Universities and robotics labs keep asking us for a walking, full-size humanoid that they can order from a catalogue and program themselves. I expect about 100 a year. We'd sell it at around 100,000 euros, so parts and work together should stay under 55,000. It works indoors on dry, level floors. The labs hang it from a hoist whenever it's switched off, so give them something to hook onto.

It should be person-sized: between 1.5 and 1.9 m tall, no more than 85 kg, and able to walk through an 800 mm door. Customers want 42 driven axes, hands included. One hand has to hold 4.5 kg with the arm stretched out, at least 600 mm from the shoulder. Both hands together should manage 16 kg held close to the body, and it has to squat down and stand up again with that load. It must run the customer's vision and learning models on board.

Stay with 48 V, which our customers already have chargers and rules for. Plan on an average draw of 480 W and three hours on one charge. Changing the battery mustn't need a tool, and the computers have to stay up while it's out. There must also be a red stop button that takes power off the joints but leaves the computers running. How you build it, and who makes what, is up to you.

The designer's answer:

**1. What the joints must hold**

I plan for 73 kg. The estimated shares are 16.5 kg for a leg and 5.6 kg for an arm.

| Case | Needs, N m | Drive gives, rated / peak |
|---|---|---|
| Knee, 90° squat with 16 kg: (73 + 16 − 7.6) × 9.81 / 2 × 0.235 | 94 | 99 / 298 |
| Hip roll, on one leg: (73 − 16.5) × 9.81 × 0.098 | 54 | 60 / 179 |
| Ankle pitch, on one foot, weight 80 mm ahead: 716 × 0.08 | 57 | 30 / 60 |
| Shoulder, 4.5 kg at 713 mm: 31.5, plus about 16.5 for the arm | 48 | 48 / 90 |
| Elbow, same load at 411 mm: 18, plus about 4 | 22 | 23 / 45 |
| Wrist pitch, same load at 181 mm: 8, plus about 1 | 9 | 9.6 / 19 |

Hip pitch gets the knee's drive. Hip yaw and waist mainly turn the body and get the hip roll's drive. Shoulder yaw sees the elbow's load when the elbow is bent, so it gets the elbow's drive. The neck uses the wrist's.

**2. Thirty drives in five sizes**

The 42 axes are 12 in the legs, 14 in the arms, one in the waist, three in the neck and six in each bought hand. Thirty separately designed joints would break the cost target. One layout in five diameters (124, 98, 74, 58 and 46 mm) makes 3,000 similar drives a year.

Each drive has a frameless motor, a hollow cycloidal reducer and a crossed-roller output bearing. The largest gives 9 × 39 × 0.85 = 298 N m. Two planetary stages of this ratio don't fit round the hollow shaft, and strain wave sets within the reducer's 100 mm aren't rated for that peak. The hollow shaft lets leads pass through many joints on their axis.

The output flange sits on the reducer's posts with 0.1 mm of play, filled with retaining compound, because post positions scatter too much for a press fit. The shoulder size is hardest on it: 90 / (3 × 0.0135) = 2.2 kN a post, or 106 MPa over 5 × 4.2 mm.

**3. Hips that stack sideways**

The two roll drives lie side by side in the pelvis, 104 mm between axes and 6 mm between housings. From each roll axis outward come 49 mm of housing, 2 of air, 12 of yoke, 9 to the pitch drive's mounting face and 26 to the leg's middle. That stack puts the legs 300 mm apart. A second yoke arm on a ball bearing in front shares the leg's tilting load with the roll drive.

**4. A knee driven from the thigh**

A drive on the knee axis would be simpler, but it would put a 124 mm drum in a knee 74 mm across. It would also hang 400 mm below the hip instead of 250, with 2.6 times the swing inertia. So the drive sits 150 mm above the knee and works the shank through a parallelogram with 40 mm cranks.

The price is link force. With the knee straight, crank and link are only about 15° apart, so even rated torque gives 99 / (0.040 × sin 15.5°) = 9.3 kN. Peak torque is therefore allowed only from 35° to 115°, where it gives at most 9.8 kN. The 14 × 8 mm bushes then see 88 MPa. Crank, link and pins are 42CrMo4 steel.

**5. Two ankle drives that share both axes**

One 58 mm drive on each ankle axis would give 45 N m in pitch and put both drives at the foot. Instead both sit in the shank, 157 and 237 mm below the knee, and push two rods to a post on the heel. Together they are allowed 60 N m in pitch or 30 in roll. The cranks start 21° above level, so their lever stays above 39 mm at both ends of the pitch range.

**6. Arms that fold**

The elbow axis lies 20 mm ahead of the arm, so the forearm can fold through 150°. The wrist pitch drive lies across the forearm and works a 54 mm link, which leaves the gimbal free for the roll drive. A force sensor sits ahead of each hand.

**7. A torso built round the battery**

Three hours at 480 W is 1,440 Wh. A pack of 48 V × 30 Ah would hold that only when new. To last until it has aged to 80%, it must start with 1,440 / 0.8 = 1,800 Wh, and a little more for losses. So it has 13 × 8 round cells of 3.6 V and 5 Ah, which make 1,872 Wh. They lie lengthwise in two layers of 52, and nine by six places take 194 × 129 mm of the 203 × 143 mm case. The pack weighs 9.3 kg, 7.5 of it cells, and sets the size of the torso's lower half. A fixed pack charged by cable would be simpler but can't be changed. This one slides out backward after a quarter turn of a knob, whose folding bail is the handle. A 3 Ah reserve keeps the computers alive meanwhile.

The motion computer and one AI module sit between the chest plates, and a second AI module in front of them. Three fans cool them. The stop button opens the joints' contactor only.

**8. Making it at 100 a year**

- Drive housings, flanges, bells and shafts: turned; all but the shafts are then drilled in jigs.
- Limb frames: 7075 aluminium, milled from solid in two to four set-ups, with inside corners wide enough for a stout cutter. No castings, so no patterns to pay for.
- Torso plates: mostly laser-cut flat, then drilled and tapped.
- Most covers: PA12 sintered from powder, 2.5 mm thick, painted. They need no tools and may have undercuts.
- Chest, back and shin covers: moulded in PC-ABS, with 1° or more of draft on their walls. They are large in a powder bed, and one shin cover fits both legs.
- Bought: motors, reducers, bearings, encoders, hands, force sensors, computers, cameras and batteries.

**9. Leads**

One lead for power and bus runs from drive to drive down each limb. A leg's starts at 7 mm behind a 40 A fuse, an arm's at 4 mm behind 15 A, and both get thinner further down. Loops take up the motion at knee and wrist. Legs, arms and forearms part at plugs.

**10. Order of assembly**

1. Build each drive: reducer, bearing and flange from the front; motor, encoders and board from the rear.
2. Build foot and shank, then the thigh round its drives.
3. Fit the waist and hip roll drives to the pelvis, then hang the legs.
4. Add the waist column, battery bay and chest.
5. Close the torso and slide in the pack.
6. Build each arm from the hand upward and hang it; then neck and head.

For service, covers come off with screws. The rear pelvis cover comes off with the torso in place.

**11. Check against the brief**

The model below lacks the larger arm drives I ask for here, and can't be released without them.

- Height 1.5 to 1.9 m: met, 1,720 mm.
- Mass up to 85 kg: met, 73 kg. The larger arm drives asked for below must stay within the 12 kg left.
- 800 mm door: met, 525 mm over the elbows with the forearms folded up.
- 42 axes: met, 30 drives and 12 axes in the hands.
- Walking on level floors: not shown. The gait must be worked out, then tested in slings.
- Programming by the labs: the service port reaches the motion computer, but the software they will build on is still to be specified.
- Reach 600 mm: met, 713 mm from shoulder axis to grip.
- 4.5 kg in one hand: not shown as a steady hold. The shoulder needs about 48 N m of its rated 48, with nothing spare for an arm whose mass is estimated and will grow, so its drives must be sized again, as below. How long it can hold, and the bought hand's grip on this and on 8 kg (half the two-handed load), are to be tested.
- 16 kg in two hands: missed as a steady carry with level forearms. The elbow needs about 36 N m against 23 rated and 45 peak, and the wrist about 15 against 9.6 and 19, so it is a short lift. The elbow must get the 74 mm drive (48 N m rated) and wrist pitch the 58 mm one (23). All three shoulder drives must then be sized again for a heavier arm, and hip roll, at 54 of 60, checked for the added weight.
- Squat with 16 kg: to be tested. At 90° the knee needs 94 of its rated 99 N m, and about 97 if the arms together gain 3 kg. Its peak of 298 covers a squat, but not a long crouch. The arms can hold the load only briefly until they get their larger drives, and balance is unproven.
- Models on board: two AI modules fitted; speed with customers' models is to be tested.
- 48 V: met, 13 cells in series give 46.8 V nominal. Full, they reach 54.6 V, where the labs' chargers must stop.
- Three hours at 480 W: met on paper by a new pack, 1,872 / 480 = 3.9 hours, and to be tested. Aged to 80%, the pack still holds 1,872 × 0.8 = 1,498 Wh, which leaves 58 Wh, or 4%, for losses. If they prove larger, the pack must be replaced sooner.
- Battery change: met, by hand alone. The reserve's 48 V × 3 Ah = 144 Wh feed the computers' converter, at 288 W or less, for almost half an hour.
- Stop button: met by layout. It drops the joints' contactor, and the computers have their own output from the pack.
- Hoist: two swivelling M8 lifting points are fitted behind the shoulders. Each takes about 360 N, across its stud and not along it. Plain eye bolts aren't rated for that; these are ordered for 200 kg in any direction. A load test must still prove them on their posts, also for a fall into the slings.
- 55,000 euros: not costed, so not shown. Parts and work must be added up from suppliers' prices before release. Five drive sizes, mostly untooled covers and flat torso plates serve it.

Trade-offs I accept, except where something is still to be worked out or tested:

- There are no brakes, so a stop lets the robot sink unless it hangs. The leg and arm driver boards short their motors' windings when power goes, so that it sinks slowly. Until tests show that it doesn't topple, it may stand or walk only in slack slings.
- The ankle can move the load only about 84 mm ahead of its axis on one foot (60 / 716), or 80 with 3 kg more in the arms, and its roll range shrinks toward the ends of pitch.
- Wrist pitch has peak torque only within 25° of its middle.
- The hips reach 217 mm from the middle and a straight-hanging forearm comes in to 176, so the arms must hang outward.
- The battery's latch bar is 5 mm thick and of 42CrMo4, as 3 mm of stainless steel would start to yield at about 60 N of rearward pull. It holds about 670 N, or seven times the pack's weight. Walking stays below that but a fall may not: its shock is still to be worked out.
- Open vents keep the robot indoors.
- The compound on the posts, and the lead loops at knee and wrist, need endurance tests.

design.py (build123d, millimetres) builds the pieces and their assembly, and ends with product, the parts list, where each made piece names the folder of its shop programs. Part 1 of 5:

FILE: design.py
"""Tien Kung 2.0 Plus: a 1720 mm, 73 kg humanoid with 42 driven axes. The robot faces -y; +x is its left."""

import math
from bisect import bisect
from collections import defaultdict
from functools import cache
from itertools import accumulate
from types import SimpleNamespace as Sizes

from build123d import *


# ---------------------------------------------------------------- skeleton
HEIGHT = 1720
LEG_X = 150  # half the distance between the legs
ANKLE_Z = 55
SHANK = 400
THIGH = 300  # from the knee to the hip yaw seam
HIP_DROP = 100  # from that seam to the hip pitch axis
HIP_Z = ANKLE_Z + SHANK + THIGH + HIP_DROP
HIP_ROLL_X = 52
WAIST_Z = 988
SHOULDER = (213, 8, 1365)  # centre of the roll axis
SHOULDER_REACH = 74  # from the pitch flange to the roll axis
SHOULDER_TILT = 5  # the pitch axis rises outward
SHOULDER_DROP = 102  # from the roll axis to the yaw seam
UPPER_ARM = 200  # from that seam to the elbow
ELBOW_OFFSET = 20  # the elbow lies ahead of both arm axes
ELBOW_DROP = 56  # from the elbow to the wrist yaw seam
FOREARM = 174  # from that seam to the wrist pitch axis
WRIST_DROP = 24  # from the wrist pitch axis to the roll axis
NECK_Y, NECK_Z = 17, 1505  # the neck yaw flange
NECK_PITCH_Z, NECK_ROLL_Z = 1560, 1610
KNEE_DRIVE = (4, -150)  # y and z in the thigh
ANKLE_DRIVES = (243, 163)  # above the ankle: the lengths of the two rods
ROD_X, ROD_Y, ROD_Z = 48, 58, 22  # ball centres from the ankle, and from each crank's axis

POSE = Sizes(shoulder_pitch=25, shoulder_roll=13, elbow=52, finger=62, thumb_swing=70, thumb_bend=12)

# ---------------------------------------------------------------- skin
WALL = 2.5  # of every cover
SEAM = 0.6  # between two covers
DRAFT = 1  # degrees, on the moulded covers; their pins have 0.6
SPLIT_Y = SHOULDER[1]  # where the front and rear covers of the torso meet

# Oval rows: z, x from, x to, y from, y to, fullness (2 is an ellipse), and the y of the widest line if that isn't the middle.
TORSO_ROWS = [(*row, SPLIT_Y) for row in (
    (WAIST_Z + 2, -137, 137, -121, 122, 3.5), (1087, -137, 137, -123, 124, 3.5), (1150, -140, 140, -126, 127, 3.5),
    (1200, -148, 148, -129, 128, 3.5), (1240, -155, 155, -131, 128, 3.5), (1290, -155, 155, -130, 128, 3.4),
    (1340, -152, 152, -119, 124, 3.3), (1385, -148, 148, -98, 113, 3.15), (1420, -141, 141, -70, 98, 2.9),
    (1438, -123, 123, -54, 88, 2.7), (1452, -90, 90, -42, 77, 2.4), (1468, -65, 65, -31, 68, 2.2))]
TORSO_ROWS += [(1486, -49, 49, -24, 59, 2.1, 13), (NECK_Z - 1, -40, 40, -21, 55, 2, NECK_Y)]
HEAD_ROWS = [
    (1494, -14, 14, -92, -62, 2.2), (1498, -29, 29, -102, -42, 2.2), (1510, -44, 44, -109, -10, 2.2),
    (1530, -57, 57, -114, 22, 2.2), (1560, -69, 69, -118, 58, 2.3), (1590, -77, 77, -120, 77, 2.3),
    (1625, -80, 80, -120, 84, 2.3), (1660, -78, 78, -115, 80, 2.3), (1685, -69, 69, -102, 67, 2.2),
    (1703, -54, 54, -85, 50, 2.1), (1714, -35, 35, -62, 28, 2), (1719, -15, 15, -37, 2, 2), (HEIGHT, -6, 6, -25, -10, 2)]
SHOULDER_ROWS = [
    (1 - SHOULDER_DROP, -39, 39, -39, 39, 2), (-72, -41, 41, -43, 43, 2.3), (-40, -44, 44, -48, 48, 3.2),
    (0, -44, 44, -49, 49, 5), (45, -44, 44, -49, 49, 5)]
UPPER_ARM_ROWS = [
    (-UPPER_ARM, -34, 34, -30, 12, 4.4), (-172, -34.3, 34.3, -30, 24, 4.6), (-142, -35, 35, -36, 35, 2.6),
    (-112, -37, 37, -37, 37, 2), (-3, -37, 37, -37, 37, 2)]
ELBOW_ROWS = [
    (0.5 - ELBOW_DROP, -36, 36, -15, 55, 2), (-44, -42, 42, -19, 54, 2.6), (-26, -48, 48, -29, 47, 3.6),
    (0, -49, 49, -36, 38, 5), (35, -49, 49, -36, 38, 5)]
FOREARM_ROWS = [
    (-162, -35, 46, -29, 29, 4.2), (-146, -36, 47.5, -31.5, 31.5, 4.6), (-120, -37, 48.5, -32, 32, 4.8),
    (-92, -35, 39, -32, 32, 2.6), (-62, -32, 32, -32, 32, 2), (-0.5, -34, 34, -34, 34, 2)]
SHIN_ROWS = [
    (-SHANK + 2, -25, 25, -22, 30, 4, -9), (-362, -25, 25, -27, 26, 4, -13), (-325, -22, 22, -33, 20, 4, -19),
    (-240, -23, 23, -45, 10, 3.5, -30), (-157, -26, 26, -52, 4, 3.2, -35), (-95, -28, 28, -56, 2, 3, -38),
    (-50, -26, 26, -56, 2, 3, -38), (0, -20, 20, -51, 4, 3, -34), (44, -17, 17, -44, 8, 3, -30)]
PALM_ROWS = [
    (-116, -14, 14, -43, 41, 5), (-85, -16, 15, -43, 41, 5), (-48, -19, 16, -39, 36, 4),
    (-32, -21, 20, -26, 25, 2.6), (-20, -23, 23, -23, 23, 2), (0, -24, 24, -24, 24, 2)]

# Faceted rows: z, then each corner as x, y and how far its rounding runs, anticlockwise.
THIGH_ROWS = [
    (-THIGH - 38, (-44, -36, 5), (44, -36, 5), (52, -24, 5), (52, 26, 5), (47, 33, 2), (38, 38, 3), (-42, 38, 5), (-51, 26, 5), (-51, -24, 5)),
    (-THIGH, (-44, -39, 5), (44, -39, 5), (52, -25, 5), (52, 26, 5), (47, 33, 2), (38, 38, 3), (-42, 38, 5), (-51, 26, 5), (-51, -25, 5)),
    (-262, (-43, -53, 5), (43, -53, 5), (52, -35, 7), (52, 22, 6), (45, 30, 3), (35, 35, 4), (-41, 35, 5), (-50, 23, 6), (-50, -35, 7)),
    (-228, (-42, -65, 5), (42, -65, 5), (52, -43, 9), (52, 22, 7), (39, 33, 5), (25, 44, 6), (-42, 44, 6), (-51, 28, 8), (-51, -43, 9)),
    (-190, (-42, -73, 5), (42, -73, 5), (53, -47, 10), (53, 28, 8), (25.5, 36, 5), (16, 67, 8), (-46, 67, 9), (-56, 46, 10), (-54, -47, 10)),
    (-150, (-42, -77, 5), (42, -77, 5), (54, -49, 10), (54, 33, 8), (26, 39, 5), (15, 81, 8), (-47, 81, 9), (-58, 56, 10), (-55, -49, 10)),
    (-105, (-42, -79, 5), (42, -79, 5), (59, -49, 10), (59, 40, 8), (35, 55, 7), (21, 80, 8), (-45, 80, 9), (-56, 52, 10), (-55, -49, 10)),
    (-60, (-42, -78, 5), (42, -78, 5), (66, -48, 6), (66, 46, 6), (52, 63, 5), (38, 77, 6), (-42, 77, 8), (-55, 48, 10), (-55, -48, 10)),
    (-0.5, (-42, -76, 5), (43, -76, 5), (67, -48, 5), (67, 48, 5), (55, 62, 4), (43, 76, 5), (-42, 76, 6), (-55, 48, 10), (-55, -48, 10))]
BELLY_ROWS = [
    (WAIST_Z - 8, (32, -47, 12), (54, -28, 12), (54, 28, 12), (32, 47, 12), (-32, 47, 12), (-54, 28, 12), (-54, -28, 12), (-32, -47, 12)),
    (1073, (105, -152, 36), (170, -85, 36), (170, 85, 36), (105, 152, 36), (-105, 152, 36), (-170, 85, 36), (-170, -85, 36), (-105, -152, 36))]
PELVIS_ROWS = [
    (816, (-30, -88, 8), (30, -88, 8), (42, -70, 8), (42, 70, 8), (30, 92, 8), (-30, 92, 8), (-42, 70, 8), (-42, -70, 8)),
    (842, (-42, -110, 12), (42, -110, 12), (60, -84, 10), (60, 84, 10), (42, 114, 12), (-42, 114, 12), (-60, 84, 10), (-60, -84, 10)),
    (905, (-52, -115, 12), (52, -115, 12), (72, -88, 10), (72, 88, 10), (52, 118, 12), (-52, 118, 12), (-72, 88, 10), (-72, -88, 10)),
    (958, (-58, -110, 12), (58, -110, 12), (79, -86, 10), (79, 86, 10), (58, 113, 12), (-58, 113, 12), (-79, 86, 10), (-79, -86, 10)),
    (984, (-44, -86, 10), (44, -86, 10), (62, -66, 10), (62, 66, 10), (44, 88, 10), (-44, 88, 10), (-62, 66, 10), (-62, -66, 10))]
SHOE_ROWS = [
    (4, (-24, -188, 24), (24, -188, 24), (47, -135, 28), (46, 76, 18), (-46, 76, 18), (-47, -135, 28)),
    (16, (-23, -186, 23), (23, -186, 23), (47, -133, 28), (46, 77, 18), (-46, 77, 18), (-47, -133, 28)),
    (30, (-20, -166, 20), (20, -166, 20), (44, -116, 27), (44, 75, 18), (-44, 75, 18), (-44, -116, 27)),
    (42, (-17, -122, 17), (17, -122, 17), (39, -80, 23), (40, 72, 16), (-40, 72, 16), (-39, -80, 23)),
    (49, (-15, -80, 15), (15, -80, 15), (35, -52, 17), (37, 71, 14), (-37, 71, 14), (-35, -52, 17))]
HIP_R, HIP_FACET_R = 76, 48  # the round top of the thigh, and its flat outer facet
HIP_X = (-34, -22, 43, 67)  # inner face, edge of the dark rim, start of the bevel, facet
HIP_CHAMFER = 9.5  # of the dark rim, which passes the waist drive at full roll
HIP_ROLL, NECK_ROLL = 45, 25  # each way
KNEE_R, KNEE_SLOT, KNEE_SLOT_Z = 37, 31.8, 52
KNEE_BULGE_R, KNEE_CAP_R, KNEE_CAP_X = 76, 70, -68
SHOULDER_R, SHOULDER_SLOT = 42, 34.5
ELBOW_R, ELBOW_CHEEK_R, ELBOW_SLOT = 34, 30, 35
ELBOW_FOLD = 15  # half the angle left between the arms at full bend

# ---------------------------------------------------------------- joint modules
# z = 0 is the mounting face, the output points to +z. Circles are (count, size, diameter, first angle); rings are (bore, outside, width).
# Circles: mount and out, the screws of housing and flange; clamp, those of the clamp ring; posts, of the carrier, each with a screw of the size tie.
# register: the carrier's bore that centres the flange.
# dowels clock the flange on its link, and feet a drive that stands on its cap; keys hold the reducer's ring. Each pin is (diameter, length).
# The reducers are hollow single-stage cycloidal sets with two discs. rollers: number, diameter and circle of the ring's needles; the ratio is
# one less than their number, and at peak torque they bear about 1.6 GPa. cam: across the eccentrics' bearings. motor: rated and peak N m.
# The output bearings take a tilt of 1160, 670, 210, 62 and 42 N m at rest. grams: stator, magnets, ring, carrier, eccentric, output bearing.
LARGE = Sizes(name="Large", d=124, plate=8, spigot=96, rim=4, mount=(8, 5, 114, 22.5), clamp=(4, 3, 114, 0), out=(8, 6, 66, 22.5), head=84, pilot=50,
              dowels=(2, (6, 14), 66, 0), feet=None, posts=(4, 6, 62, 45), tie=4, register=24, bearing=(70, 100, 13), code="RB7013",
              reducer=(100, 14), rollers=(40, 3.5, 88), cam=48, collar=2, key=(4, 14), efficiency=0.85, stator=(67, 104, 14), hub=58, rotor_bearing=(25, 32, 4),
              conduit=(16, 18), board=76, room=9, cap=2, fins=(-18, -31), motor=(3, 9), speed=860, grams=(510, 84, 190, 610, 95, 350))
MEDIUM = Sizes(name="Medium", d=98, plate=8, spigot=76, rim=4, mount=(6, 5, 89, 0), clamp=(6, 3, 89, 30), out=(6, 5, 48, 0), head=64, pilot=24,
               dowels=(2, (5, 12), 54, 90), feet=((5, 30), 30), posts=(6, 6, 38, 30), tie=4, register=24, bearing=(50, 80, 13), code="RB5013",
               reducer=(80, 14), rollers=(40, 2.5, 68), cam=40, collar=2, key=(4, 12), efficiency=0.85, stator=(53, 80, 14), hub=46, rotor_bearing=(25, 32, 4),
               conduit=(16, 18), board=76, room=9, cap=2, fins=(-18, -31), motor=(1.8, 5.4), speed=860, grams=(290, 49, 150, 320, 55, 270))
SHOULDER_SIZE = Sizes(name="Shoulder", d=74, plate=6, spigot=51, rim=3, mount=(6, 4, 67, 0), clamp=(3, 2.5, 66, 90), out=(6, 4, 32, 0), head=44, pilot=18,
                      dowels=(2, (3, 10), 38, 90), feet=None, posts=(3, 5, 27, 90), tie=3, register=14, bearing=(35, 60, 10), code="RB3510",
                      reducer=(60, 12), rollers=(76, 1.2, 51), cam=30, collar=2, key=(3, 10), efficiency=0.8, stator=(36, 60, 15), hub=30, rotor_bearing=(15, 21, 4),
                      conduit=(8, 10), board=44, room=7.5, cap=1.5, fins=(), motor=(0.8, 1.5), speed=520, grams=(200, 29, 72, 150, 34, 130))
SMALL = Sizes(name="Small", d=58, plate=6, spigot=41, rim=3, mount=(6, 3, 52, 0), clamp=(6, 2.5, 50, 30), out=(8, 3, 24, 22.5), head=33, pilot=14,
              dowels=(2, (3, 10), 26, 0), feet=((3, 24), 30), posts=(4, 4.5, 20, 45), tie=2.5, register=13, bearing=(25, 41, 8), code="RB2508",
              reducer=(41, 12), rollers=(64, 1, 35.5), cam=23, collar=2, key=(3, 10), efficiency=0.8, stator=(28, 46, 13), hub=22, rotor_bearing=(15, 21, 4),
              conduit=(8, 10), board=44, room=7.5, cap=1.5, fins=(), motor=(0.45, 0.9), speed=745, grams=(100, 19, 30, 60, 15, 50))
WRIST = Sizes(name="Wrist", d=46, plate=5, spigot=33, rim=3, mount=(4, 2.5, 41, 45), clamp=(4, 2, 40.5, 0), out=(4, 3, 16, 45), head=25, pilot=8.5,
              dowels=(2, (2, 6), 21.5, 0), feet=((2.5, 22), 0), posts=(4, 3, 14, 0), tie=2, register=9, bearing=(20, 36, 8), code="RB2008",
              reducer=(36, 8.5), rollers=(64, 0.8, 31), cam=17, collar=1.5, key=(2, 6), efficiency=0.8, stator=(23, 37, 9), hub=18, rotor_bearing=(10, 15, 4),
              conduit=(6, 7), board=32, room=6.5, cap=1.5, fins=(), motor=(0.19, 0.37), speed=360, grams=(44, 8.5, 17, 41, 7, 40))
MODULES = (LARGE, MEDIUM, SHOULDER_SIZE, SMALL, WRIST)
LEAD_IN = 0.4  # chamfer at the mouth of a seat
LIP = 2  # of the clamp ring, over the output bearing; also the height of every pilot
NIP = 0.1  # the clamp ring's rim stands this clear of the housing, so that its screws load the bearing
BOARD_T, BOARD_GAP = 1.6, 2  # a driver board stands on spacers, so that its soldered leads clear the end bell
ENCODER_GAP = 0.6  # from both encoder rings to the board
WAVE = (0.6, 0.8)  # the wave washer behind the rear rotor bearing: its room, and its height as drawn
# By a driver board's diameter: its three motor leads, over the stator (diameter, hole in the board, radius, step), its two supply leads and its CAN socket.
DRIVER_LEADS = {76: Sizes(d=3.6, hole=3, r=35.4, step=48, inlet=(4, 32.5), socket=(-17, 27)), 44: Sizes(d=2.3, hole=1.6, r=19.5, step=55, inlet=(2.2, 19), socket=(-11.5, 13)),
                32: Sizes(d=1.5, hole=1, r=14, step=55, inlet=None)}
# And the plug for power and CAN: width, height, how far it stands out, amperes. The first two have the contacts and sizes of an XT60 and an XT30 (2+2).
PLUGS = {76: (22, 8.4, 8, 60), 44: (16, 5.8, 4.2, 30), 32: (12, 4.6, 3.5, 8)}
PLAY = 0.04  # on the diameter of pilots, bonded seats and the holes that slide over dowels
POST_PLAY = 0.1  # on the diameter of the flange's holes for a carrier's posts; high-strength retaining compound fills it
GRIP = 0.02  # interference of a bearing's outer ring; an inner ring and a dowel have half as much, bushes and needle cups twice
for m in MODULES:
    m.ratio = m.rollers[0] - 1
    m.face = m.plate + 1  # the output flange stands clear of the plate that carries the module
    m.gear_z = -LIP - m.bearing[2]
    m.disc_z = m.gear_z - round(0.15 * m.reducer[1], 1)
    m.ring_z = m.gear_z - m.reducer[1]
    m.motor_z = m.ring_z - m.collar
    m.bell_z = m.motor_z - m.stator[2] - 1
    m.end_z = m.bell_z - 3
    m.board_z = m.bell_z - m.rotor_bearing[2] - 5
    m.rear_z = m.board_z - m.room
    m.ring_r = m.mount[2] / 2 + m.mount[1] + 1.3  # of a plate round the mounting screws

# ---------------------------------------------------------------- fasteners
# Cap screws are of class 12.9. Every screw and stud that goes into metal is set with medium threadlocker, and every dowel with retaining compound.
PITCH = {2: 0.4, 2.5: 0.45, 3: 0.5, 4: 0.7, 5: 0.8, 6: 1, 8: 1.25}
CLEARANCE = {2: 2.4, 2.2: 2.6, 2.5: 2.9, 2.9: 3.4, 3: 3.4, 4: 4.5, 4.2: 4.8, 5: 5.5, 6: 6.6, 8: 9}
HEAD = {2: 3.8, 2.2: 4, 2.5: 4.5, 2.9: 5.5, 3: 5.5, 4: 7, 4.2: 8, 5: 8.5, 6: 10, 8: 13}  # ISO 4762; ISO 7049 for 2.2, 2.9 and 4.2
COUNTERBORE = {2: 4.4, 2.2: 4.6, 2.5: 5.1, 2.9: 6.2, 3: 6.2, 4: 7.8, 4.2: 8.6, 5: 9.4, 6: 11, 8: 14.5}
KEY = {2: 1.5, 2.5: 2, 3: 2.5, 4: 3, 5: 4, 6: 5, 8: 6}
LENGTHS = (4, 5, 6, 8, 10, 12, 14, 16, 18, 20, 22, 25, 28, 30, 35, 40, 45, 50)
TAPPING_LENGTHS = (6.5, 9.5, 13, 16, 19, 22, 25, 32, 38)


# ---------------------------------------------------------------- modelling helpers
X, Y, Z = Vector(1, 0, 0), Vector(0, 1, 0), Vector(0, 0, 1)
FAR = 400


def sin(angle):
    return math.sin(math.radians(angle))


def cos(angle):
    return math.cos(math.radians(angle))


def tan(angle):
    return math.tan(math.radians(angle))


def polar(r, angle):
    return r * cos(angle), r * sin(angle)


def ring_of(count, circle, start=0):
    """Points evenly spaced on a bolt circle of that diameter."""
    return [polar(circle / 2, start + 360 * k / count) for k in range(count)]


def both(points):
    """The right half of a symmetric outline, completed by its mirror image."""
    return [*points, *((-p[0], *p[1:]) for p in reversed(points) if p[0])]


def outline(corners):
    """A face in XY from corners (u, v) or (u, v, radius); a negative radius is a chamfer."""
    edges, ends = [], []
    for before, corner, after in zip([corners[-1], *corners], corners, [*corners[1:], corners[0]]):
        point = Vector(corner[:2])
        back, on = (Vector(before[:2]) - point).normalized(), (Vector(after[:2]) - point).normalized()
        radius, half = corner[2] if len(corner) > 2 else 0, back.get_angle(on) / 2
        run = radius * cos(half) / sin(half) if radius > 0 else -radius
        middle = point + (back + on).normalized() * (radius / sin(half) - radius) if radius > 0 else None
        ends.append((point + back * run, middle, point + on * run))
    for (start, middle, end), following in zip(ends, [*ends[1:], ends[0]]):
        if (end - start).length > 1e-6:
            edges.append(Edge.make_line(start, end) if middle is None else Edge.make_three_point_arc(start, middle, end))
        if (following[0] - end).length > 1e-6:
            edges.append(Edge.make_line(end, following[0]))
    return Face(Wire(edges))


def hull(*circles):
    """A face in XY like a belt laid anticlockwise round circles (u, v, radius); a negative radius is a hollow."""
    runs, edges = [], []
    for (u0, v0, r0), (u1, v1, r1) in zip(circles, [*circles[1:], circles[0]]):
        angle = math.degrees(math.atan2(v1 - v0, u1 - u0) - math.acos((r0 - r1) / math.hypot(u1 - u0, v1 - v0)))
        runs.append((Vector(u0, v0) + Vector(polar(r0, angle)), Vector(u1, v1) + Vector(polar(r1, angle))))
    for (start, end), following in zip(runs, [*runs[1:], runs[0]]):
        edges.append(Edge.make_line(start, end))
        if (following[0] - end).length > 1e-6:
            edges.append(Edge.make_tangent_arc(end, end - start, following[0]))
    return Face(Wire(edges))


def disc(u, v, radius):
    return Face(Wire.make_circle(radius, Plane((u, v, 0))))


def rounded(u0, u1, v0, v1, radius=0):
    return outline([(u0, v0, radius), (u1, v0, radius), (u1, v1, radius), (u0, v1, radius)])


def pill(width, height, v=0.0):
    return hull((height / 2 - width / 2, v, height / 2), (width / 2 - height / 2, v, height / 2))


def prism(face, axis, start, end):
    """A sketch drawn out along an axis. Its u and v are y and z for X, x and z for Y, x and y for Z."""
    plane = Plane.YZ if axis == X else Plane.XZ if axis == Y else Plane.XY
    return Solid.extrude(face.moved(Location(plane)).translate(axis * start), axis * (end - start))


def block(x0, x1, y0, y1, z0, z1):
    return Solid.make_box(x1 - x0, y1 - y0, z1 - z0, Plane((x0, y0, z0)))


def above(z):
    return block(-FAR, FAR, -FAR, FAR, z, HEIGHT + FAR)


def below(z):
    return block(-FAR, FAR, -FAR, FAR, -FAR, z)


def beyond(way, distance):
    """All that lies further than a distance along +-X or +-Y."""
    return block(-FAR, FAR, -FAR, FAR, -FAR, HEIGHT + FAR).translate(way * (FAR + distance))


def rod(at, way, d, start, end):
    """A cylinder on the line through a point, between two distances along it."""
    return Solid.make_cylinder(d / 2, end - start, Plane(Vector(at) + way * start, z_dir=way))


def taper(at, way, d, start, end, draft=0.6):
    """The same with draft: it grows from d at its start."""
    return Solid.make_cone(d / 2, d / 2 + (end - start) * tan(draft), end - start, Plane(Vector(at) + way * start, z_dir=way))


def drafted(sketch, start, end, neutral):
    """A sketch that can be grown, drawn out along y with draft: it narrows toward the end, and is true to size at neutral."""
    growth = math.copysign(tan(DRAFT), start - end)
    return Solid.make_loft([sketch((y - neutral) * growth).outer_wire().moved(Location(Plane.XZ)).translate(Y * y) for y in (start, end)], ruled=True)


def turned(profile, at=(0, 0, 0), way=Z):
    """A solid of revolution from corners (radius, height) or (radius, height, fillet)."""
    return Solid.revolve(outline(profile).moved(Location(Plane.XZ)), 360, Axis.Z).moved(Location(Plane(at, z_dir=way)))


def tube(bore, outside, z0, z1, edge=0.0):
    return turned([(bore / 2, z0, -edge), (outside / 2, z0, -edge), (outside / 2, z1, -edge), (bore / 2, z1, -edge)])


def bore(at, way, d, start, end):
    """A seat that is entered at its start, over a lead-in chamfer."""
    return turned([(0, start), (d / 2 + LEAD_IN, start), (d / 2, start + LEAD_IN), (d / 2, end), (0, end)], at, way)


def double_bore(at, way, d, half):
    """A seat right through, with a lead-in at each end."""
    return turned([(0, -half), (d / 2 + LEAD_IN, -half), (d / 2, LEAD_IN - half), (d / 2, half - LEAD_IN), (d / 2 + LEAD_IN, half), (0, half)], at, way)


def blended(radius, *faces):
    """Faces joined into one, with the inside corners that a cutter of less than that radius leaves."""
    face = faces[0].fuse(*faces[1:]).clean().faces()[0] if faces[1:] else faces[0]
    for vertex in face.vertices():
        before, after = ((edge.position_at(t) - Vector(vertex)).normalized() for edge in face.edges() for end, t in ((0, 1e-4), (1, 1 - 1e-4))
                         if (edge.position_at(end) - Vector(vertex)).length < 1e-5)
        if before.get_angle(after) < 177 and not face.is_inside(Vector(vertex) + (before + after).normalized() * 0.05):
            face = face.fillet_2d(radius, [face.vertices().sort_by_distance(vertex)[0]])
    return face


def facing(at, way, across=None):
    """The place of a part whose z axis points that way; its x axis lies level, or across."""
    return Location(Plane(at, x_dir=across or (Y if abs(way.X) > 0.9 else X), z_dir=way))


def point_in(place, point):
    return (place * Pos(point)).position


def way_in(place, way):
    return point_in(place, way) - place.position


def join(*solids):
    add(list(solids), clean=False)


def cut(*solids):
    add(list(solids), mode=Mode.SUBTRACT, clean=False)


def keep(solid):
    add(solid, mode=Mode.INTERSECT, clean=False)


def evenly(rows, count):
    """Rows at even steps, on curves that pass through the given rows and never overshoot them."""
    steps = [math.hypot(b[0] - a[0], max(abs(v - u) for u, v in zip(a[1:], b[1:]))) for a, b in zip(rows, rows[1:])]
    rates = [[(v - u) / h for u, v in zip(a, b)] for a, b, h in zip(rows, rows[1:], steps)]
    slopes = [rates[0], *([2 * p * q / (p + q) if p * q > 0 else 0 for p, q in zip(a, b)] for a, b in zip(rates, rates[1:])), rates[-1]]
    out = []
    for i in range(count):
        s, k = i * sum(steps) / (count - 1), 0
        while k < len(steps) - 1 and s > steps[k]:
            s, k = s - steps[k], k + 1
        t, h = s / steps[k], steps[k]
        out.append([(1 + 2 * t) * (1 - t) ** 2 * a + t * (1 - t) ** 2 * h * p + t * t * (3 - 2 * t) * b + t * t * (t - 1) * h * q
                    for a, b, p, q in zip(rows[k], rows[k + 1], slopes[k], slopes[k + 1])])
    return out


def neighbours(rows):
    return [(rows[max(k - 1, 0)], row, rows[min(k + 1, len(rows) - 1)]) for k, row in enumerate(rows)]


def oval(z, x0, x1, y0, y1, fullness, widest=None, draft=0):
    """One section of an oval body, as a front and a rear spline; both lean in from the widest line by the draft."""
    x, y, half, edges = (x0 + x1) / 2, (y0 + y1) / 2 if widest is None else widest, (x1 - x0) / 2, []
    for high in (y1 - y, y0 - y):
        rise = [high * abs(sin(t % 180)) ** (2 / fullness) for t in range(181)]
        fine = [Vector(x + (half - abs(v) * tan(draft)) * math.copysign(abs(cos(t)) ** (2 / fullness), cos(t)), y + v, z) for t, v in enumerate(rise)]
        run = [0, *accumulate((b - a).length for a, b in zip(fine, fine[1:]))]
        spots = [(bisect(run, run[-1] * k / 10) - 1, run[-1] * k / 10) for k in range(1, 10)]
        points = [fine[0], *(fine[i] + (fine[i + 1] - fine[i]) * ((s - run[i]) / (run[i + 1] - run[i])) for i, s in spots), fine[-1]]
        ways = [Vector(-sin(draft), math.copysign(cos(draft), way * high)) * (run[-1] / 10) for way in (1, -1)]
        edges.append(Edge.make_spline(points, ways, parameters=list(range(11)), scale=False))
    return Wire(edges)


def oval_body(rows, wall=0.0, count=14, draft=0):
    """A smooth solid through oval rows; with a wall, the room inside it, which runs past open ends."""
    rows = evenly(rows, count)
    if wall:
        inner = [[row[0], *(row[i] + wall * math.hypot(1, (b[i] - a[i]) / (b[0] - a[0])) * (1 if i % 2 else -1) for i in range(1, 5)), *row[5:]]
                 for a, row, b in neighbours(rows)]
        inner[0][0] -= 0.5
        inner[-1][0] += 0.5
        rows = [row for row in inner if min(row[2] - row[1], row[4] - row[3]) > 12]
    return Solid.make_loft([oval(*row, draft=draft) for row in rows])


def facets(z, points, runs):
    """One section of a faceted body: straight sides and rounded corners."""
    corners = [(p + (a - p).normalized() * min(run, (a - p).length * 0.47), p, p + (b - p).normalized() * min(run, (b - p).length * 0.47))
               for a, p, b, run in zip([points[-1], *points], points, [*points[1:], points[0]], runs)]
    edges = []
    for corner, following in zip(corners, [*corners[1:], corners[0]]):
        edges += [Edge.make_bezier(*(p + Z * z for p in corner)), Edge.make_line(corner[2] + Z * z, following[0] + Z * z)]
    return Wire(edges)


def faceted_body(rows, wall=0.0, count=0):
    """A solid through faceted rows, smooth along z if a count of sections is given; with a wall, the room inside it."""
    flat = [[row[0], *(v for corner in row[1:] for v in corner)] for row in rows]
    flat = evenly(flat, count) if count else flat
    sections = [(row[0], [Vector(u, v) for u, v in zip(row[1::3], row[2::3])], row[3::3]) for row in flat]
    wires = []
    for k, (below, (z, points, runs), above) in enumerate(neighbours(sections)):
        if wall:
            normals = [Z.cross(b - a).normalized() for a, b in zip(points, [*points[1:], points[0]])]
            depths = [wall * math.hypot(1, (q - p).dot(n) / (above[0] - below[0])) for p, q, n in zip(below[1], above[1], normals)]
            points = [p + (m + n) * ((d + e) / 2 / (1 + m.dot(n))) for p, m, n, d, e in zip(points, [normals[-1], *normals], normals, [depths[-1], *depths], depths)]
            z += 0.5 * ((k == len(sections) - 1) - (k == 0))
        wires.append(facets(z, points, [max(run - wall / 3, 1) for run in runs]))
    return Solid.make_loft(wires, ruled=not count)


def mirrored(piece):
    with BuildPart() as part:
        join(piece.mirror(Plane.YZ))
    return part.part


class Bolts:
    """A set of screws: points on the joint face, the way to their heads, the grip under the heads and the depth of the counterbores."""

    def __init__(self, points, way, size, grip, sink=0.0, kind="Cap screw", bite=1.5):
        self.points, self.way, self.size, self.grip, self.sink, self.kind, self.bite = [Vector(p) for p in points], way, size, grip, sink, kind, bite
        self.length = min(n for n in (TAPPING_LENGTHS if kind == "Tapping screw" else LENGTHS) if n >= grip + bite * size)

    def moved(self, place):
        return Bolts([point_in(place, p) for p in self.points], way_in(place, self.way), self.size, self.grip, self.sink, self.kind, self.bite)

    def rods(self, d, start, end):
        return [rod(p, self.way, d, start, end) for p in self.points]

    def clearance(self):
        if self.kind == "Countersunk screw":  # its grip runs to the top of its head
            r, top, rim = CLEARANCE[self.size] / 2, self.grip + self.sink, 1.12 * self.size + self.sink
            return [turned([(0, -0.5), (r, -0.5), (r, top - rim + r), (rim, top), (0, top)], p, self.way) for p in self.points]
        holes = self.rods(CLEARANCE[self.size], -0.5, self.grip + 0.5)
        return holes + self.rods(COUNTERBORE[self.size], self.grip, self.grip + self.sink) if self.sink else holes

    def tapped(self, depth=0.0):
        """The thread, and under it the tap drill's hole; in plastic, the pilot hole. With a depth, a thread right through."""
        if depth:
            return self.rods(self.size, -depth, 0.5)
        if self.kind == "Tapping screw":
            return self.rods(round(0.78 * self.size, 1), self.grip - self.length - 1, 0.5)
        thread = math.ceil(2 * (self.length - self.grip + 1.5 * PITCH[self.size])) / 2
        return self.rods(self.size, -thread, 0.5) + self.rods(self.size - PITCH[self.size], -thread - 2 * PITCH[self.size], 0)

    def threads(self):
        """The same holes as a bought part lists them."""
        depth = self.length - self.grip + 1.5 * PITCH[self.size]
        return [{"male": False, "d": self.size, "pitch": PITCH[self.size], "from": list(p), "to": list(p - self.way * depth)} for p in self.points]

    def bosses(self, start=0.0):
        """Pillars in a cover, under the screws' heads."""
        return self.rods(COUNTERBORE[self.size] + 3.2, start, 170)

    def pillars(self):
        """Pillars in a cover, for the screws' tips."""
        return self.rods(2.5 * self.size, -170, 0)

    def moulded_bosses(self):
        """With draft: a slim foot, and a tube round the well."""
        step, d = max(self.grip - 3, 0), COUNTERBORE[self.size] + 3.2
        return [taper(p, self.way, d, step, 170, DRAFT) for p in self.points] + [taper(p, self.way, 2 * self.size, 0, step + 1) for p in self.points if step]

    def wells(self):
        """Down a moulded boss, to the screws' heads."""
        return [taper(p, self.way, COUNTERBORE[self.size], self.grip, 170) for p in self.points]


def cover_screws(points, way):
    """M3 screws down the bosses of a cover into a frame."""
    return Bolts(points, way, 3, 3, 170)


def ties(points, way, frame=0.0):
    """Thread-forming screws from one half of a cover into the other, through a frame of that thickness."""
    return Bolts(points, way, 2.9, frame + 3, 170, "Tapping screw", 2.2)


# ---------------------------------------------------------------- outer bodies; with a wall, the room inside them
@cache
def torso_body(wall=0.0):
    below = block(-FAR, FAR, -FAR, FAR, 900, 1072).cut(faceted_body(BELLY_ROWS, wall))
    body = oval_body(TORSO_ROWS, wall, 30, 1.5 * DRAFT).cut(below)
    return body & above(TORSO_ROWS[0][0] + wall) if wall else body


@cache
def head_body(wall=0.0):
    scoop = outline([(-135, 1562 - 2 * wall), (-99 + wall, 1608 - wall / 2, 6), (-96 + wall, 1646 + wall / 2, 6), (-135, 1666 + wall)])
    return oval_body(HEAD_ROWS, wall, 26).cut(prism(scoop, X, -90, 90))


@cache
def pelvis_body(wall=0.0):
    roof = outline(both([(94 - wall, 925), (94 - wall, 962 - wall / 2, 8), (72, 979 - wall, 12)]))
    wings = prism(roof, Y, -FAR, FAR) & prism(rounded(-110, 110, wall - 80, 80 - wall, 30), Z, 900, 990)
    body = faceted_body(PELVIS_ROWS, wall)
    return (body & block(-FAR, FAR, -FAR, FAR, 816 + wall, 984 - wall) if wall else body).fuse(wings)


@cache
def hip_body(wall=0.0):
    inner, _, bevel, facet = HIP_X
    drop = HIP_DROP + 20
    profile = [(0, inner + wall), (HIP_R - wall, inner + wall, 0.6 * wall - HIP_CHAMFER), (HIP_R - wall, bevel - wall / 2, 12), (HIP_FACET_R - wall / 2, facet - wall, 12), (0, facet - wall)]
    top = turned(profile, way=X) & block(-FAR, FAR, -FAR, FAR, 0, FAR)
    skirt = prism(outline([(x, r, *rest) for r, x, *rest in both(profile[1:-1])]), Z, -drop, 0)
    ledge = prism(outline([(-55 + wall, -48, 30), (-42 + wall, wall - HIP_R, 6), (-20, wall - HIP_R), (-20, HIP_R - wall), (-42 + wall, HIP_R - wall, 6), (-55 + wall, 48, 30)]), Z, -drop, -87 - wall)
    return top.fuse(skirt, ledge).clean().cut(block(-FAR, FAR, -FAR, FAR, -FAR, 0.5 - HIP_DROP - wall))


@cache
def thigh_body(wall=0.0):
    y, z = KNEE_DRIVE
    bulge = turned([(0, -KNEE_CAP_X - wall), (KNEE_CAP_R + 3 - wall, -KNEE_CAP_X - wall, 4 - wall), (KNEE_BULGE_R + 0.5 - wall, 48, 8), (KNEE_BULGE_R - 7 - wall, 30), (0, 30)], (0, y, z), -X)
    tip = block(-FAR, FAR, -FAR, FAR, -FAR, -THIGH - 8).cut(prism(hull((0, -THIGH, KNEE_R - wall), (0, -THIGH + 60, KNEE_R + 16 - wall)), X, -FAR, FAR))
    slot = prism(rounded(-KNEE_SLOT, KNEE_SLOT, -FAR, KNEE_SLOT_Z - THIGH, 10), Y, -FAR, FAR)
    body = faceted_body(THIGH_ROWS, wall, 22).fuse(bulge).cut(tip)
    return body & below(-wall) if wall else body.cut(slot)


@cache
def shin_body(wall=0.0):
    return oval_body(SHIN_ROWS, wall, draft=DRAFT)


@cache
def shoulder_body(wall=0.0):
    top = block(-FAR, FAR, -FAR, FAR, -8, FAR).cut(prism(hull((0, 0, SHOULDER_R - wall), (0, -60, SHOULDER_R + 8 - wall)), Y, -FAR, FAR))
    return oval_body(SHOULDER_ROWS, wall, 10).cut(top)


@cache
def upper_arm_body(wall=0.0):
    centre = (0, -ELBOW_OFFSET, -UPPER_ARM)
    fold = outline([(-ELBOW_OFFSET + 1 + wall, -UPPER_ARM), (-ELBOW_OFFSET + 1 + wall - 110 * sin(ELBOW_FOLD), 110 * cos(ELBOW_FOLD) - UPPER_ARM), (-90, -UPPER_ARM - 5)])
    barrel = rod(centre, X, 2 * (ELBOW_R - wall), 0.6 - ELBOW_SLOT - wall, ELBOW_SLOT - 0.6 + wall)
    return oval_body(UPPER_ARM_ROWS, wall, 12).cut(prism(fold, X, -50, 50)).fuse(barrel)


@cache
def elbow_body(wall=0.0):
    top = block(-FAR, FAR, -FAR, FAR, -40, FAR).cut(prism(hull((0, 0, ELBOW_CHEEK_R - wall), (ELBOW_OFFSET, -50, 42 - wall)), X, -FAR, FAR))
    return oval_body(ELBOW_ROWS, wall, 9).cut(top)


@cache
def forearm_body(wall=0.0):
    return oval_body(FOREARM_ROWS, wall, 12)


@cache
def shoe_body(wall=0.0):
    body = faceted_body(SHOE_ROWS, wall, 9)
    return body & block(-FAR, FAR, -FAR, FAR, -10, SHOE_ROWS[-1][0] - wall) if wall else body


# ---------------------------------------------------------------- screws and other standard parts
@cache
def make_screw(kind, size, length):
    """ISO 4762 cap screw, ISO 7380 button screw, ISO 10642 countersunk screw or ISO 7049 thread-forming screw."""
    r, tip = size / 2, 0.12 * size
    with BuildPart() as part:
        if kind == "Cap screw":
            high, key = size, KEY[size]
            join(turned([(0, -length), (r, -length, -tip), (r, 0), (HEAD[size] / 2, 0), (HEAD[size] / 2, high, -0.08 * size), (0, high)]))
        elif kind == "Button screw":
            high, key = 0.55 * size, KEY[size] * 0.8
            join(turned([(0, -length), (r, -length, -tip), (r, 0), (0.95 * size, 0), (0.95 * size, 0.1 * size), (0.8 * size, 0.33 * size), (0.42 * size, high), (0, high)]))
        elif kind == "Countersunk screw":
            high, key = 0, KEY[size] * 0.8
            join(turned([(0, -length), (r, -length, -tip), (r, -0.62 * size), (1.12 * size, 0), (0, 0)]))
        else:
            high, key = 0.82 * size, 0.7 * size
            join(turned([(0, -length), (0.1 * size, -length), (r, 0.8 * size - length), (r, 0), (HEAD[size] / 2, 0), (HEAD[size] / 2, high, -0.3 * size), (0, high)]))
        cut(prism(outline(ring_of(6, key / cos(30))), Z, 0.45 * high if high else -0.35 * size, high))
    return part.part


@cache
def make_ring(bore, outside, width, edge=0.3):
    """A bearing ring, bush, seal or magnet ring, standing on z = 0."""
    with BuildPart() as part:
        join(tube(bore, outside, 0, width, edge))
    return part.part


def make_bush(sizes):
    """A needle cup or a plain bush, oversize until it is pressed in."""
    bore, outside, width = sizes
    return make_ring(bore, outside + 2 * GRIP, width, 0.2)


def make_race(sizes, inner):
    """One ring of a rolling bearing."""
    bore, outside, width = sizes
    shoulder, deep = bore / 2 + 0.16 * (outside - bore), min(0.1 * (outside - bore), width / 4)
    track, seat = (shoulder, bore / 2) if inner else (shoulder + 0.05, outside / 2)
    with BuildPart() as part:
        join(turned([(seat, 0, -0.3), (track, 0, -0.3), (track, width / 2 - deep), (track + deep, width / 2), (track, width / 2 + deep), (track, width, -0.3), (seat, width, -0.3)]))
    return part.part


def make_link_pin(d, seat_d, seat, eye, head):
    """Pressed in up to its shoulder, at z = 0; its head keeps a link on the eye's length."""
    with BuildPart() as part:
        join(turned([(0, -seat), (seat_d / 2, -seat, -0.4), (seat_d / 2, 0), (d / 2, 0), (d / 2, eye), (0.7 * d, eye), (0.7 * d, eye + head, -0.4), (0, eye + head)]))
    return part.part


def make_grommet(hole, bore, length):
    """A rubber bush, oversize until it is pushed into its hole; origin under its collar."""
    with BuildPart() as part:
        join(turned([(bore / 2, -length), (hole / 2 + 0.2, -length, -0.5), (hole / 2 + 0.2, 0), (hole / 2 + 1.5, 0), (hole / 2 + 1.5, 1.2), (bore / 2, 1.2, 1)]))
    return part.part


def make_dowel(d, length):
    with BuildPart() as part:
        join(turned([(0, 0), (d / 2, 0, -min(0.4, d / 8)), (d / 2, length, -min(0.4, d / 8)), (0, length)]))
    return part.part


def blind(at, way, d, depth):
    """A drilled and reamed hole that ends in the drill's point."""
    return turned([(0, -0.5), (d / 2, -0.5), (d / 2, depth), (0, depth + 0.3 * d)], at, way)


# ---------------------------------------------------------------- joint modules
def circle_points(circle, z):
    count, _, d, start = circle
    return [(x, y, z) for x, y in ring_of(count, d, start)]


def mount_bolts(m):
    """From the plate that carries a module, through the clamp ring into the housing."""
    return Bolts(circle_points(m.mount, -m.rim), Z, m.mount[1], m.rim + m.plate - m.mount[1], m.mount[1] + 0.5, bite=1.4)


def clamp_bolts(m):
    """Sunk in the clamp ring: they press the output bearing's outer ring and the reducer's ring onto the housing's collar."""
    return Bolts(circle_points(m.clamp, -m.rim), Z, m.clamp[1], m.rim - 0.1, 0.1, "Countersunk screw", 2)


def out_bolts(m, thickness, sunk=True):
    """From the driven part into the output flange."""
    size = m.out[1]
    return Bolts(circle_points(m.out, m.face), Z, size, thickness - size * sunk, (size + 0.5) * sunk, bite=1.3)


def rear_bolts(m, foot=0.0):
    """Through cap and end bell into the housing; with a foot, they also hold the module on its link."""
    points, bell = circle_points(m.mount, m.end_z), m.end_z - m.rear_z
    if foot:
        return Bolts([p for p in points if abs(p[1]) > 1], -Z, m.mount[1], bell + m.cap + foot, bite=1.2)
    return Bolts([p for p in points if abs(p[1]) > 1], -Z, m.mount[1], bell + m.cap, kind="Button screw", bite=1.2)


def board_bolts(m):
    r = m.board / 2 - 3.2
    return Bolts([(x, 0, m.board_z + BOARD_GAP) for x in (r, -r)], -Z, 2, BOARD_GAP + BOARD_T)


def post_top(m):
    return m.posts[1] - 0.5 - LIP


def carrier_bolts(m):
    """Sunk in the flange's face: they draw flange and carrier onto the inner ring of the output bearing."""
    return Bolts(circle_points(m.posts, post_top(m)), Z, m.tie, m.face - post_top(m) - 0.1, 0.1, "Countersunk screw")


def key_places(m):
    """Of the two radial dowels that keep the reducer's ring from turning; each at its outer end, flush with the housing."""
    return [facing(way * (m.d / 2) + Z * (m.ring_z + m.key[0] / 2 + 0.5), -way) for way in (Y, -Y)]


def foot_points(m):
    """Of the two dowels that run from the housing through end bell and cap into a foot; each at the floor of its hole."""
    if not m.feet:
        return []
    (d, _), angle = m.feet
    return [(x, y, m.end_z + 1.5 * d) for x, y in both([polar(m.mount[2] / 2, -angle)])]


def lead_points(m):
    leads = DRIVER_LEADS[m.board]
    return [(*polar(leads.r, 270 + k * leads.step), 0) for k in (-1, 0, 1)]


def deep_thread(points, way, size):
    """Tapped holes that take any screw up to twice its diameter deep."""
    return Bolts(points, way, size, min(n for n in LENGTHS if n > 2 * size) - 2 * size, bite=2).tapped()


def seat(m, place):
    """What a module asks of the plate that carries it: the bore for its pilot, and the screw holes."""
    return [bore((0, 0, 0), Z, m.spigot, 0, m.plate + 0.5).moved(place), *mount_bolts(m).moved(place).clearance()]


def dowel_holes(m, place, thickness=0.0):
    """For the flange's dowels: through that thickness, or blind."""
    (d, length), points = m.dowels[1], circle_points(m.dowels, m.face)
    return [(rod(p, Z, d + PLAY, -0.5, thickness + 0.5) if thickness else blind(p, Z, d + PLAY, length / 2 + 0.6)).moved(place) for p in points]


def hub_holes(m, place, thickness, sunk=True, through=True):
    """What an output flange asks of the part that it drives: the bore for its pilot, and the holes for its screws and dowels."""
    pilot = bore((0, 0, 0), Z, m.pilot, m.face, m.face + thickness + 0.5).moved(place)
    return [pilot, *out_bolts(m, thickness, sunk).moved(place).clearance(), *dowel_holes(m, place, thickness * through)]


def foot_holes(m, place, foot):
    """What a module asks of the foot that it stands on."""
    top = m.rear_z - m.cap
    holes = [(p.X, p.Y, CLEARANCE[m.mount[1]]) for p in rear_bolts(m, foot).points] + [(x, y, m.feet[0][0] + PLAY) for x, y, _ in foot_points(m)]
    return [rod((x, y, 0), Z, d, top - foot - 0.5, top + 0.5).moved(place) for x, y, d in holes]


def seal_d(m):
    return m.head + (6 if m.d > 80 else 4)


def inner_shoulder(sizes):
    """Radius of a shoulder that touches a bearing's inner ring only."""
    return (sizes[0] + 0.28 * (sizes[1] - sizes[0])) / 2


def make_seal(m):
    """Drawn free: on the flange its lip is squeezed by 15% of the section."""
    shaft, seat = m.head / 2, seal_d(m) / 2
    with BuildPart() as part:
        join(turned([(shaft + 0.3, 0), (seat + 0.05, 0, -0.3), (seat + 0.05, LIP), (shaft + 0.3, LIP), (shaft - 0.15 * (seat - shaft), LIP / 2)]))
    return part.part


def make_housing(m):
    """The reducer's ring and the output bearing go in from the front, the stator from the rear; a collar between them stops both."""
    r, stator, seat, collar = m.d / 2, (m.stator[1] + PLAY) / 2, m.bearing[1] / 2, m.rollers[2] / 2 + 0.5
    with BuildPart() as part:
        join(turned([(seat, -m.rim, -LEAD_IN), (r, -m.rim, -0.3), (r, m.end_z, -0.4), (stator, m.end_z, -LEAD_IN), (stator, m.motor_z),
                     (collar, m.motor_z), (collar, m.ring_z), (seat, m.ring_z)]))
        for z in m.fins:  # cooling grooves
            cut(tube(m.stator[1] + 5, m.d + 1, z - 4, z))
        cut(*deep_thread(mount_bolts(m).points, Z, m.mount[1]), *deep_thread(rear_bolts(m).points, -Z, m.mount[1]), *clamp_bolts(m).tapped())
        cut(*(rod((0, 0, 0), Z, m.key[0], -1, m.key[1]).moved(place) for place in key_places(m)))
        for x, y, z in foot_points(m):
            cut(blind((x, y, m.end_z), Z, m.feet[0][0], z - m.end_z))
    return part.part

def make_clamp_ring(m):
    """Centred on the output bearing's outer ring, which its lip clamps; it carries the seal and the module's pilot."""
    r, seal, pilot, seat = m.d / 2, seal_d(m) / 2, (m.spigot - PLAY) / 2, (m.bearing[1] + PLAY) / 2
    with BuildPart() as part:
        join(turned([(seal, LIP, -0.3), (pilot, LIP, -0.4), (pilot, 0), (r, 0, -0.3), (r, NIP - m.rim, -0.3), (seat, NIP - m.rim, -0.3), (seat, -LIP),
                     (seal - 0.8, -LIP), (seal - 0.8, 0), (seal, 0)]))
        cut(*mount_bolts(m).rods(CLEARANCE[m.mount[1]], -0.5, m.rim + 0.5), *clamp_bolts(m).clearance())
    return part.part


def make_flange(m):
    """The output: centred in the carrier's register, driven by its posts, set on them with retaining compound and screwed to them; two dowels clock the link on it."""
    bore, pilot, shoulder, (d, length) = (m.conduit[1] + PLAY) / 2, (m.pilot - PLAY) / 2, inner_shoulder(m.bearing), m.dowels[1]
    spigot = (m.register - PLAY) / 2
    with BuildPart() as part:
        join(turned([(bore, m.face + LIP, -0.3), (pilot, m.face + LIP, -0.3), (pilot, m.face), (m.head / 2, m.face, -0.3), (m.head / 2, 0.5 - LIP),
                     (shoulder, 0.5 - LIP), (shoulder, -LIP), (spigot, -LIP), (spigot, -2 * LIP, -0.3), (bore, -2 * LIP, -0.3)]))
        cut(*out_bolts(m, m.plate).tapped(m.face + LIP + 0.5), *carrier_bolts(m).clearance())
        cut(*(blind(p, Z, m.posts[1] + POST_PLAY, post_top(m) + LIP + 0.5) for p in circle_points(m.posts, -LIP)))
        cut(*(blind(p, -Z, d, length / 2) for p in circle_points(m.dowels, m.face)))
    return part.part


def make_rotor_shaft(m):
    """Hollow, for the cable conduit. Its nose carries the eccentric and the front bearing, its tail the rear bearing and the encoder ring."""
    journal, width = (m.rotor_bearing[0] + GRIP / 2) / 2, m.rotor_bearing[2]
    bore, front, rear = m.conduit[1] / 2 + 0.4, m.ring_z + 0.2, m.bell_z
    nose, tail, hub, collar = m.disc_z + width, rear - width - 2.5, (m.hub - PLAY) / 2, inner_shoulder(m.rotor_bearing)
    with BuildPart() as part:
        join(turned([(bore, nose), (journal, nose, -0.3), (journal, front), (collar, front), (collar, m.motor_z), (hub, m.motor_z, -0.3),
                     (hub, rear + 1, -0.3), (collar, rear + 1), (collar, rear), (journal, rear), (journal, tail, -0.2), (bore, tail)]))
    return part.part


def make_bell(m):
    """Holds the rear rotor bearing, which slides in it against a wave washer, the encoders and the driver board."""
    journal, outside, width = (m.rotor_bearing[0] / 2, m.rotor_bearing[1] / 2, m.rotor_bearing[2])
    spigot, room, rings, floor, lip = m.stator[1] / 2, m.board / 2 + 0.5, journal + 4.6, m.board_z + BOARD_GAP, m.bell_z - width - WAVE[0]
    with BuildPart() as part:
        join(turned([(outside, m.bell_z, -0.3), (spigot, m.bell_z, -0.4), (spigot, m.end_z), (m.d / 2, m.end_z, -0.4), (m.d / 2, m.rear_z, -0.4),
                     (room, m.rear_z, -0.4), (room, floor), (rings, floor), (rings, lip - 1), (outside - 1.2, lip - 1), (outside - 1.2, lip), (outside, lip)]))
        cut(*rear_bolts(m).rods(CLEARANCE[m.mount[1]], -0.5, 30), *board_bolts(m).tapped(), plug_notch(m))
        cut(*(rod(p, Z, DRIVER_LEADS[m.board].d + 0.6, m.board_z, m.bell_z + 1) for p in lead_points(m)))
        for p in foot_points(m):
            cut(rod(p, -Z, m.feet[0][0] + PLAY, 0, 30))
    return part.part


def plug_notch(m):
    width, height, *_ = PLUGS[m.board]
    return block(-width / 2, width / 2, 0, m.d, m.rear_z - 1, m.rear_z + height)


def plug_place(m):
    return facing((0, m.d / 2, m.rear_z + PLUGS[m.board][1] / 2), Y)


CAP_PLUGS = [facing((0, y, MEDIUM.rear_z - MEDIUM.cap), -Z) for y in (22, 0)]  # the hip roll drive has no room round it: its lead comes and goes through the cap
SOCKET_DEPTH = 6


def make_plug(m):
    """A socket, bonded into the end bell's notch, with its keyed plug, which takes two leads: one in, one on to the next drive."""
    width, height, reach, _ = PLUGS[m.board]
    with BuildPart() as part:
        join(prism(rounded(0.1 - width / 2, width / 2 - 0.1, -height / 2, height / 2), Z, -SOCKET_DEPTH, 0), prism(rounded(-width / 2, width / 2, -height / 2, height / 2, 0.3 * height), Z, 0, reach))
    return part.part


def make_cap(m, on_foot=False):
    """The small one is closed, as it shows on the shank; the medium one holds two plugs; the one that stands on a foot lets the dowels by."""
    width, height, *_ = PLUGS[m.board]
    with BuildPart() as part:
        join(rod((0, 0, 0), Z, m.d, m.rear_z - m.cap, m.rear_z))
        cut(*rear_bolts(m).clearance())
        if m is MEDIUM and not on_foot:
            cut(*(block(-width / 2, width / 2, -height / 2 - 0.05, height / 2 + 0.05, -5, 1).moved(place) for place in CAP_PLUGS))
        elif m is not SMALL:
            cut(rod((0, 0, 0), Z, m.conduit[0] * (1.5 if on_foot else 1), m.rear_z - 5, m.rear_z + 1))
        if on_foot:
            cut(*(rod(p, -Z, m.feet[0][0] + 0.3, 0, 40) for p in foot_points(m)))
    return part.part


def make_conduit(m):
    """Turns with the output: it keeps the cable off the rotor and carries the output encoder's ring."""
    with BuildPart() as part:
        join(tube(*m.conduit, 0, conduit_length(m)))
    return part.part


def conduit_length(m):
    return m.face - m.board_z - ENCODER_GAP


def make_rotor_encoder_ring(m):
    """A magnet track on a steel hub, which is bonded on the shaft hard against the bearing and shields the output's ring; it stands on z = 0."""
    bore, hub, top = (m.rotor_bearing[0] + PLAY) / 2, inner_shoulder(m.rotor_bearing), m.bell_z - m.rotor_bearing[2] - m.board_z - ENCODER_GAP
    with BuildPart() as part:
        join(turned([(bore, top, -0.15), (hub, top), (hub, 2.4), (bore + 4, 2.4), (bore + 4, 0), (bore + 1.8, 0), (bore + 1.8, 1.8), (bore, 1.8)]))
    return part.part


def sensor_radii(m):
    """Of the middle of each encoder's track: the rotor's and the output's."""
    return m.rotor_bearing[0] / 2 + 2.9, (m.conduit[1] + m.rotor_bearing[0] + 0.6) / 4


def make_driver_board(m):
    """Bare; the parts stand on +z, and the two encoder sensors read their rings through it."""
    leads = DRIVER_LEADS[m.board]
    with BuildPart() as part:
        join(tube(m.conduit[0], m.board, 0, BOARD_T))
        cut(*(rod((p.X, 0, 0), Z, 2.2, -1, 3) for p in board_bolts(m).points))
        cut(*(rod((p[0], p[1], 0), Z, leads.hole, -1, 3) for p in lead_points(m) + (both([leads.inlet]) if leads.inlet else [])))
    return part.part


def make_heat_pad(m):
    """As squeezed: it leads the switches' heat from the back of the board into the end bell."""
    inner, outer = m.rotor_bearing[0] / 2 + 4.6, DRIVER_LEADS[m.board].r - DRIVER_LEADS[m.board].d
    with BuildPart() as part:
        join(tube(2 * inner, 2 * outer, 0, BOARD_GAP))
        keep(beyond(-Y, 4))
    return part.part


def make_wrist_driver():
    """Bought, with its power stage and two sockets."""
    with BuildPart() as part:
        join(make_driver_board(WRIST), block(-6, 6, -12.5, -6, BOARD_T, 3.4), block(-8.5, -3, 7, 12, BOARD_T, 5.4), block(3, 8.5, 7, 12, BOARD_T, 5.4))
    return part.part


def make_stator(m):
    """Twelve wound teeth in a potted ring. Its three leads run straight through the end bell into the board."""
    (bore, outside, length), leads, board = m.stator, DRIVER_LEADS[m.board], m.board_z - m.bell_z - 1
    slot = (outside - bore) / 2
    with BuildPart() as part:
        join(tube(bore, outside, 0, length))
        cut(*(block(bore / 2 - 1, bore / 2 + 0.75 * slot, -0.02 * bore, 0.02 * bore, 1, length + 1).rotate(Axis.Z, 30 * k) for k in range(12)))
        join(*(turned([(0, 0.5), (leads.d / 2, 0.5), (leads.d / 2, board + 0.5), (0.38 * leads.hole, board + 0.5), (0.38 * leads.hole, board - 2), (0, board - 2)], p) for p in lead_points(m)))
    return part.part


def make_ring_gear(m):
    """The reducer's ring with its needles. Two flared notches in its rear edge slide over the keys, and their floors keep these from the discs."""
    half, top = (m.key[0] + PLAY) / 2, m.ring_z + m.key[0] + 0.8
    notch = outline(both([(half + LEAD_IN, m.ring_z), (half, m.ring_z + LEAD_IN), (half, top)]))
    with BuildPart() as part:
        join(tube(m.rollers[2], m.reducer[0] - PLAY, m.ring_z, m.gear_z, 0.3))
        cut(*(prism(notch, Y, s * (m.d / 2 - m.key[1] - 0.1), s * m.d) for s in (1, -1)))
    return part.part


def make_carrier(m):
    """The reducer's output, with the two discs on its drive pins. Its hub is the output bearing's journal, centres the flange and holds the front rotor bearing."""
    bore, journal, discs, cam, shoulder = m.conduit[1] / 2 + 0.4, (m.bearing[0] + GRIP / 2) / 2, m.rollers[2] / 2 - 0.4, m.cam / 2 + 0.3, inner_shoulder(m.bearing)
    seat, floor, top = (m.rotor_bearing[1] + PLAY) / 2, m.disc_z + m.rotor_bearing[2], -LIP - 0.2
    register, recess, post = m.register / 2, top - LIP - 0.3, m.posts[1] / 2
    with BuildPart() as part:
        join(turned([(bore, recess), (register, recess), (register, top, -0.3),
                     (journal, top, -0.2), (journal, m.gear_z), (shoulder, m.gear_z), (shoulder, m.gear_z - 0.4), (discs, m.gear_z - 0.4), (discs, m.ring_z + 0.2),
                     (cam, m.ring_z + 0.2), (cam, m.disc_z), (seat, m.disc_z, -0.3), (seat, floor), (seat - 1, floor), (seat - 1, floor + 0.4), (bore, floor + 0.4)]))
        join(*(turned([(0, top - 0.5), (post, top - 0.5), (post, post_top(m), -0.3), (0, post_top(m))], p) for p in circle_points(m.posts, 0)))
        cut(*carrier_bolts(m).tapped())
    return part.part
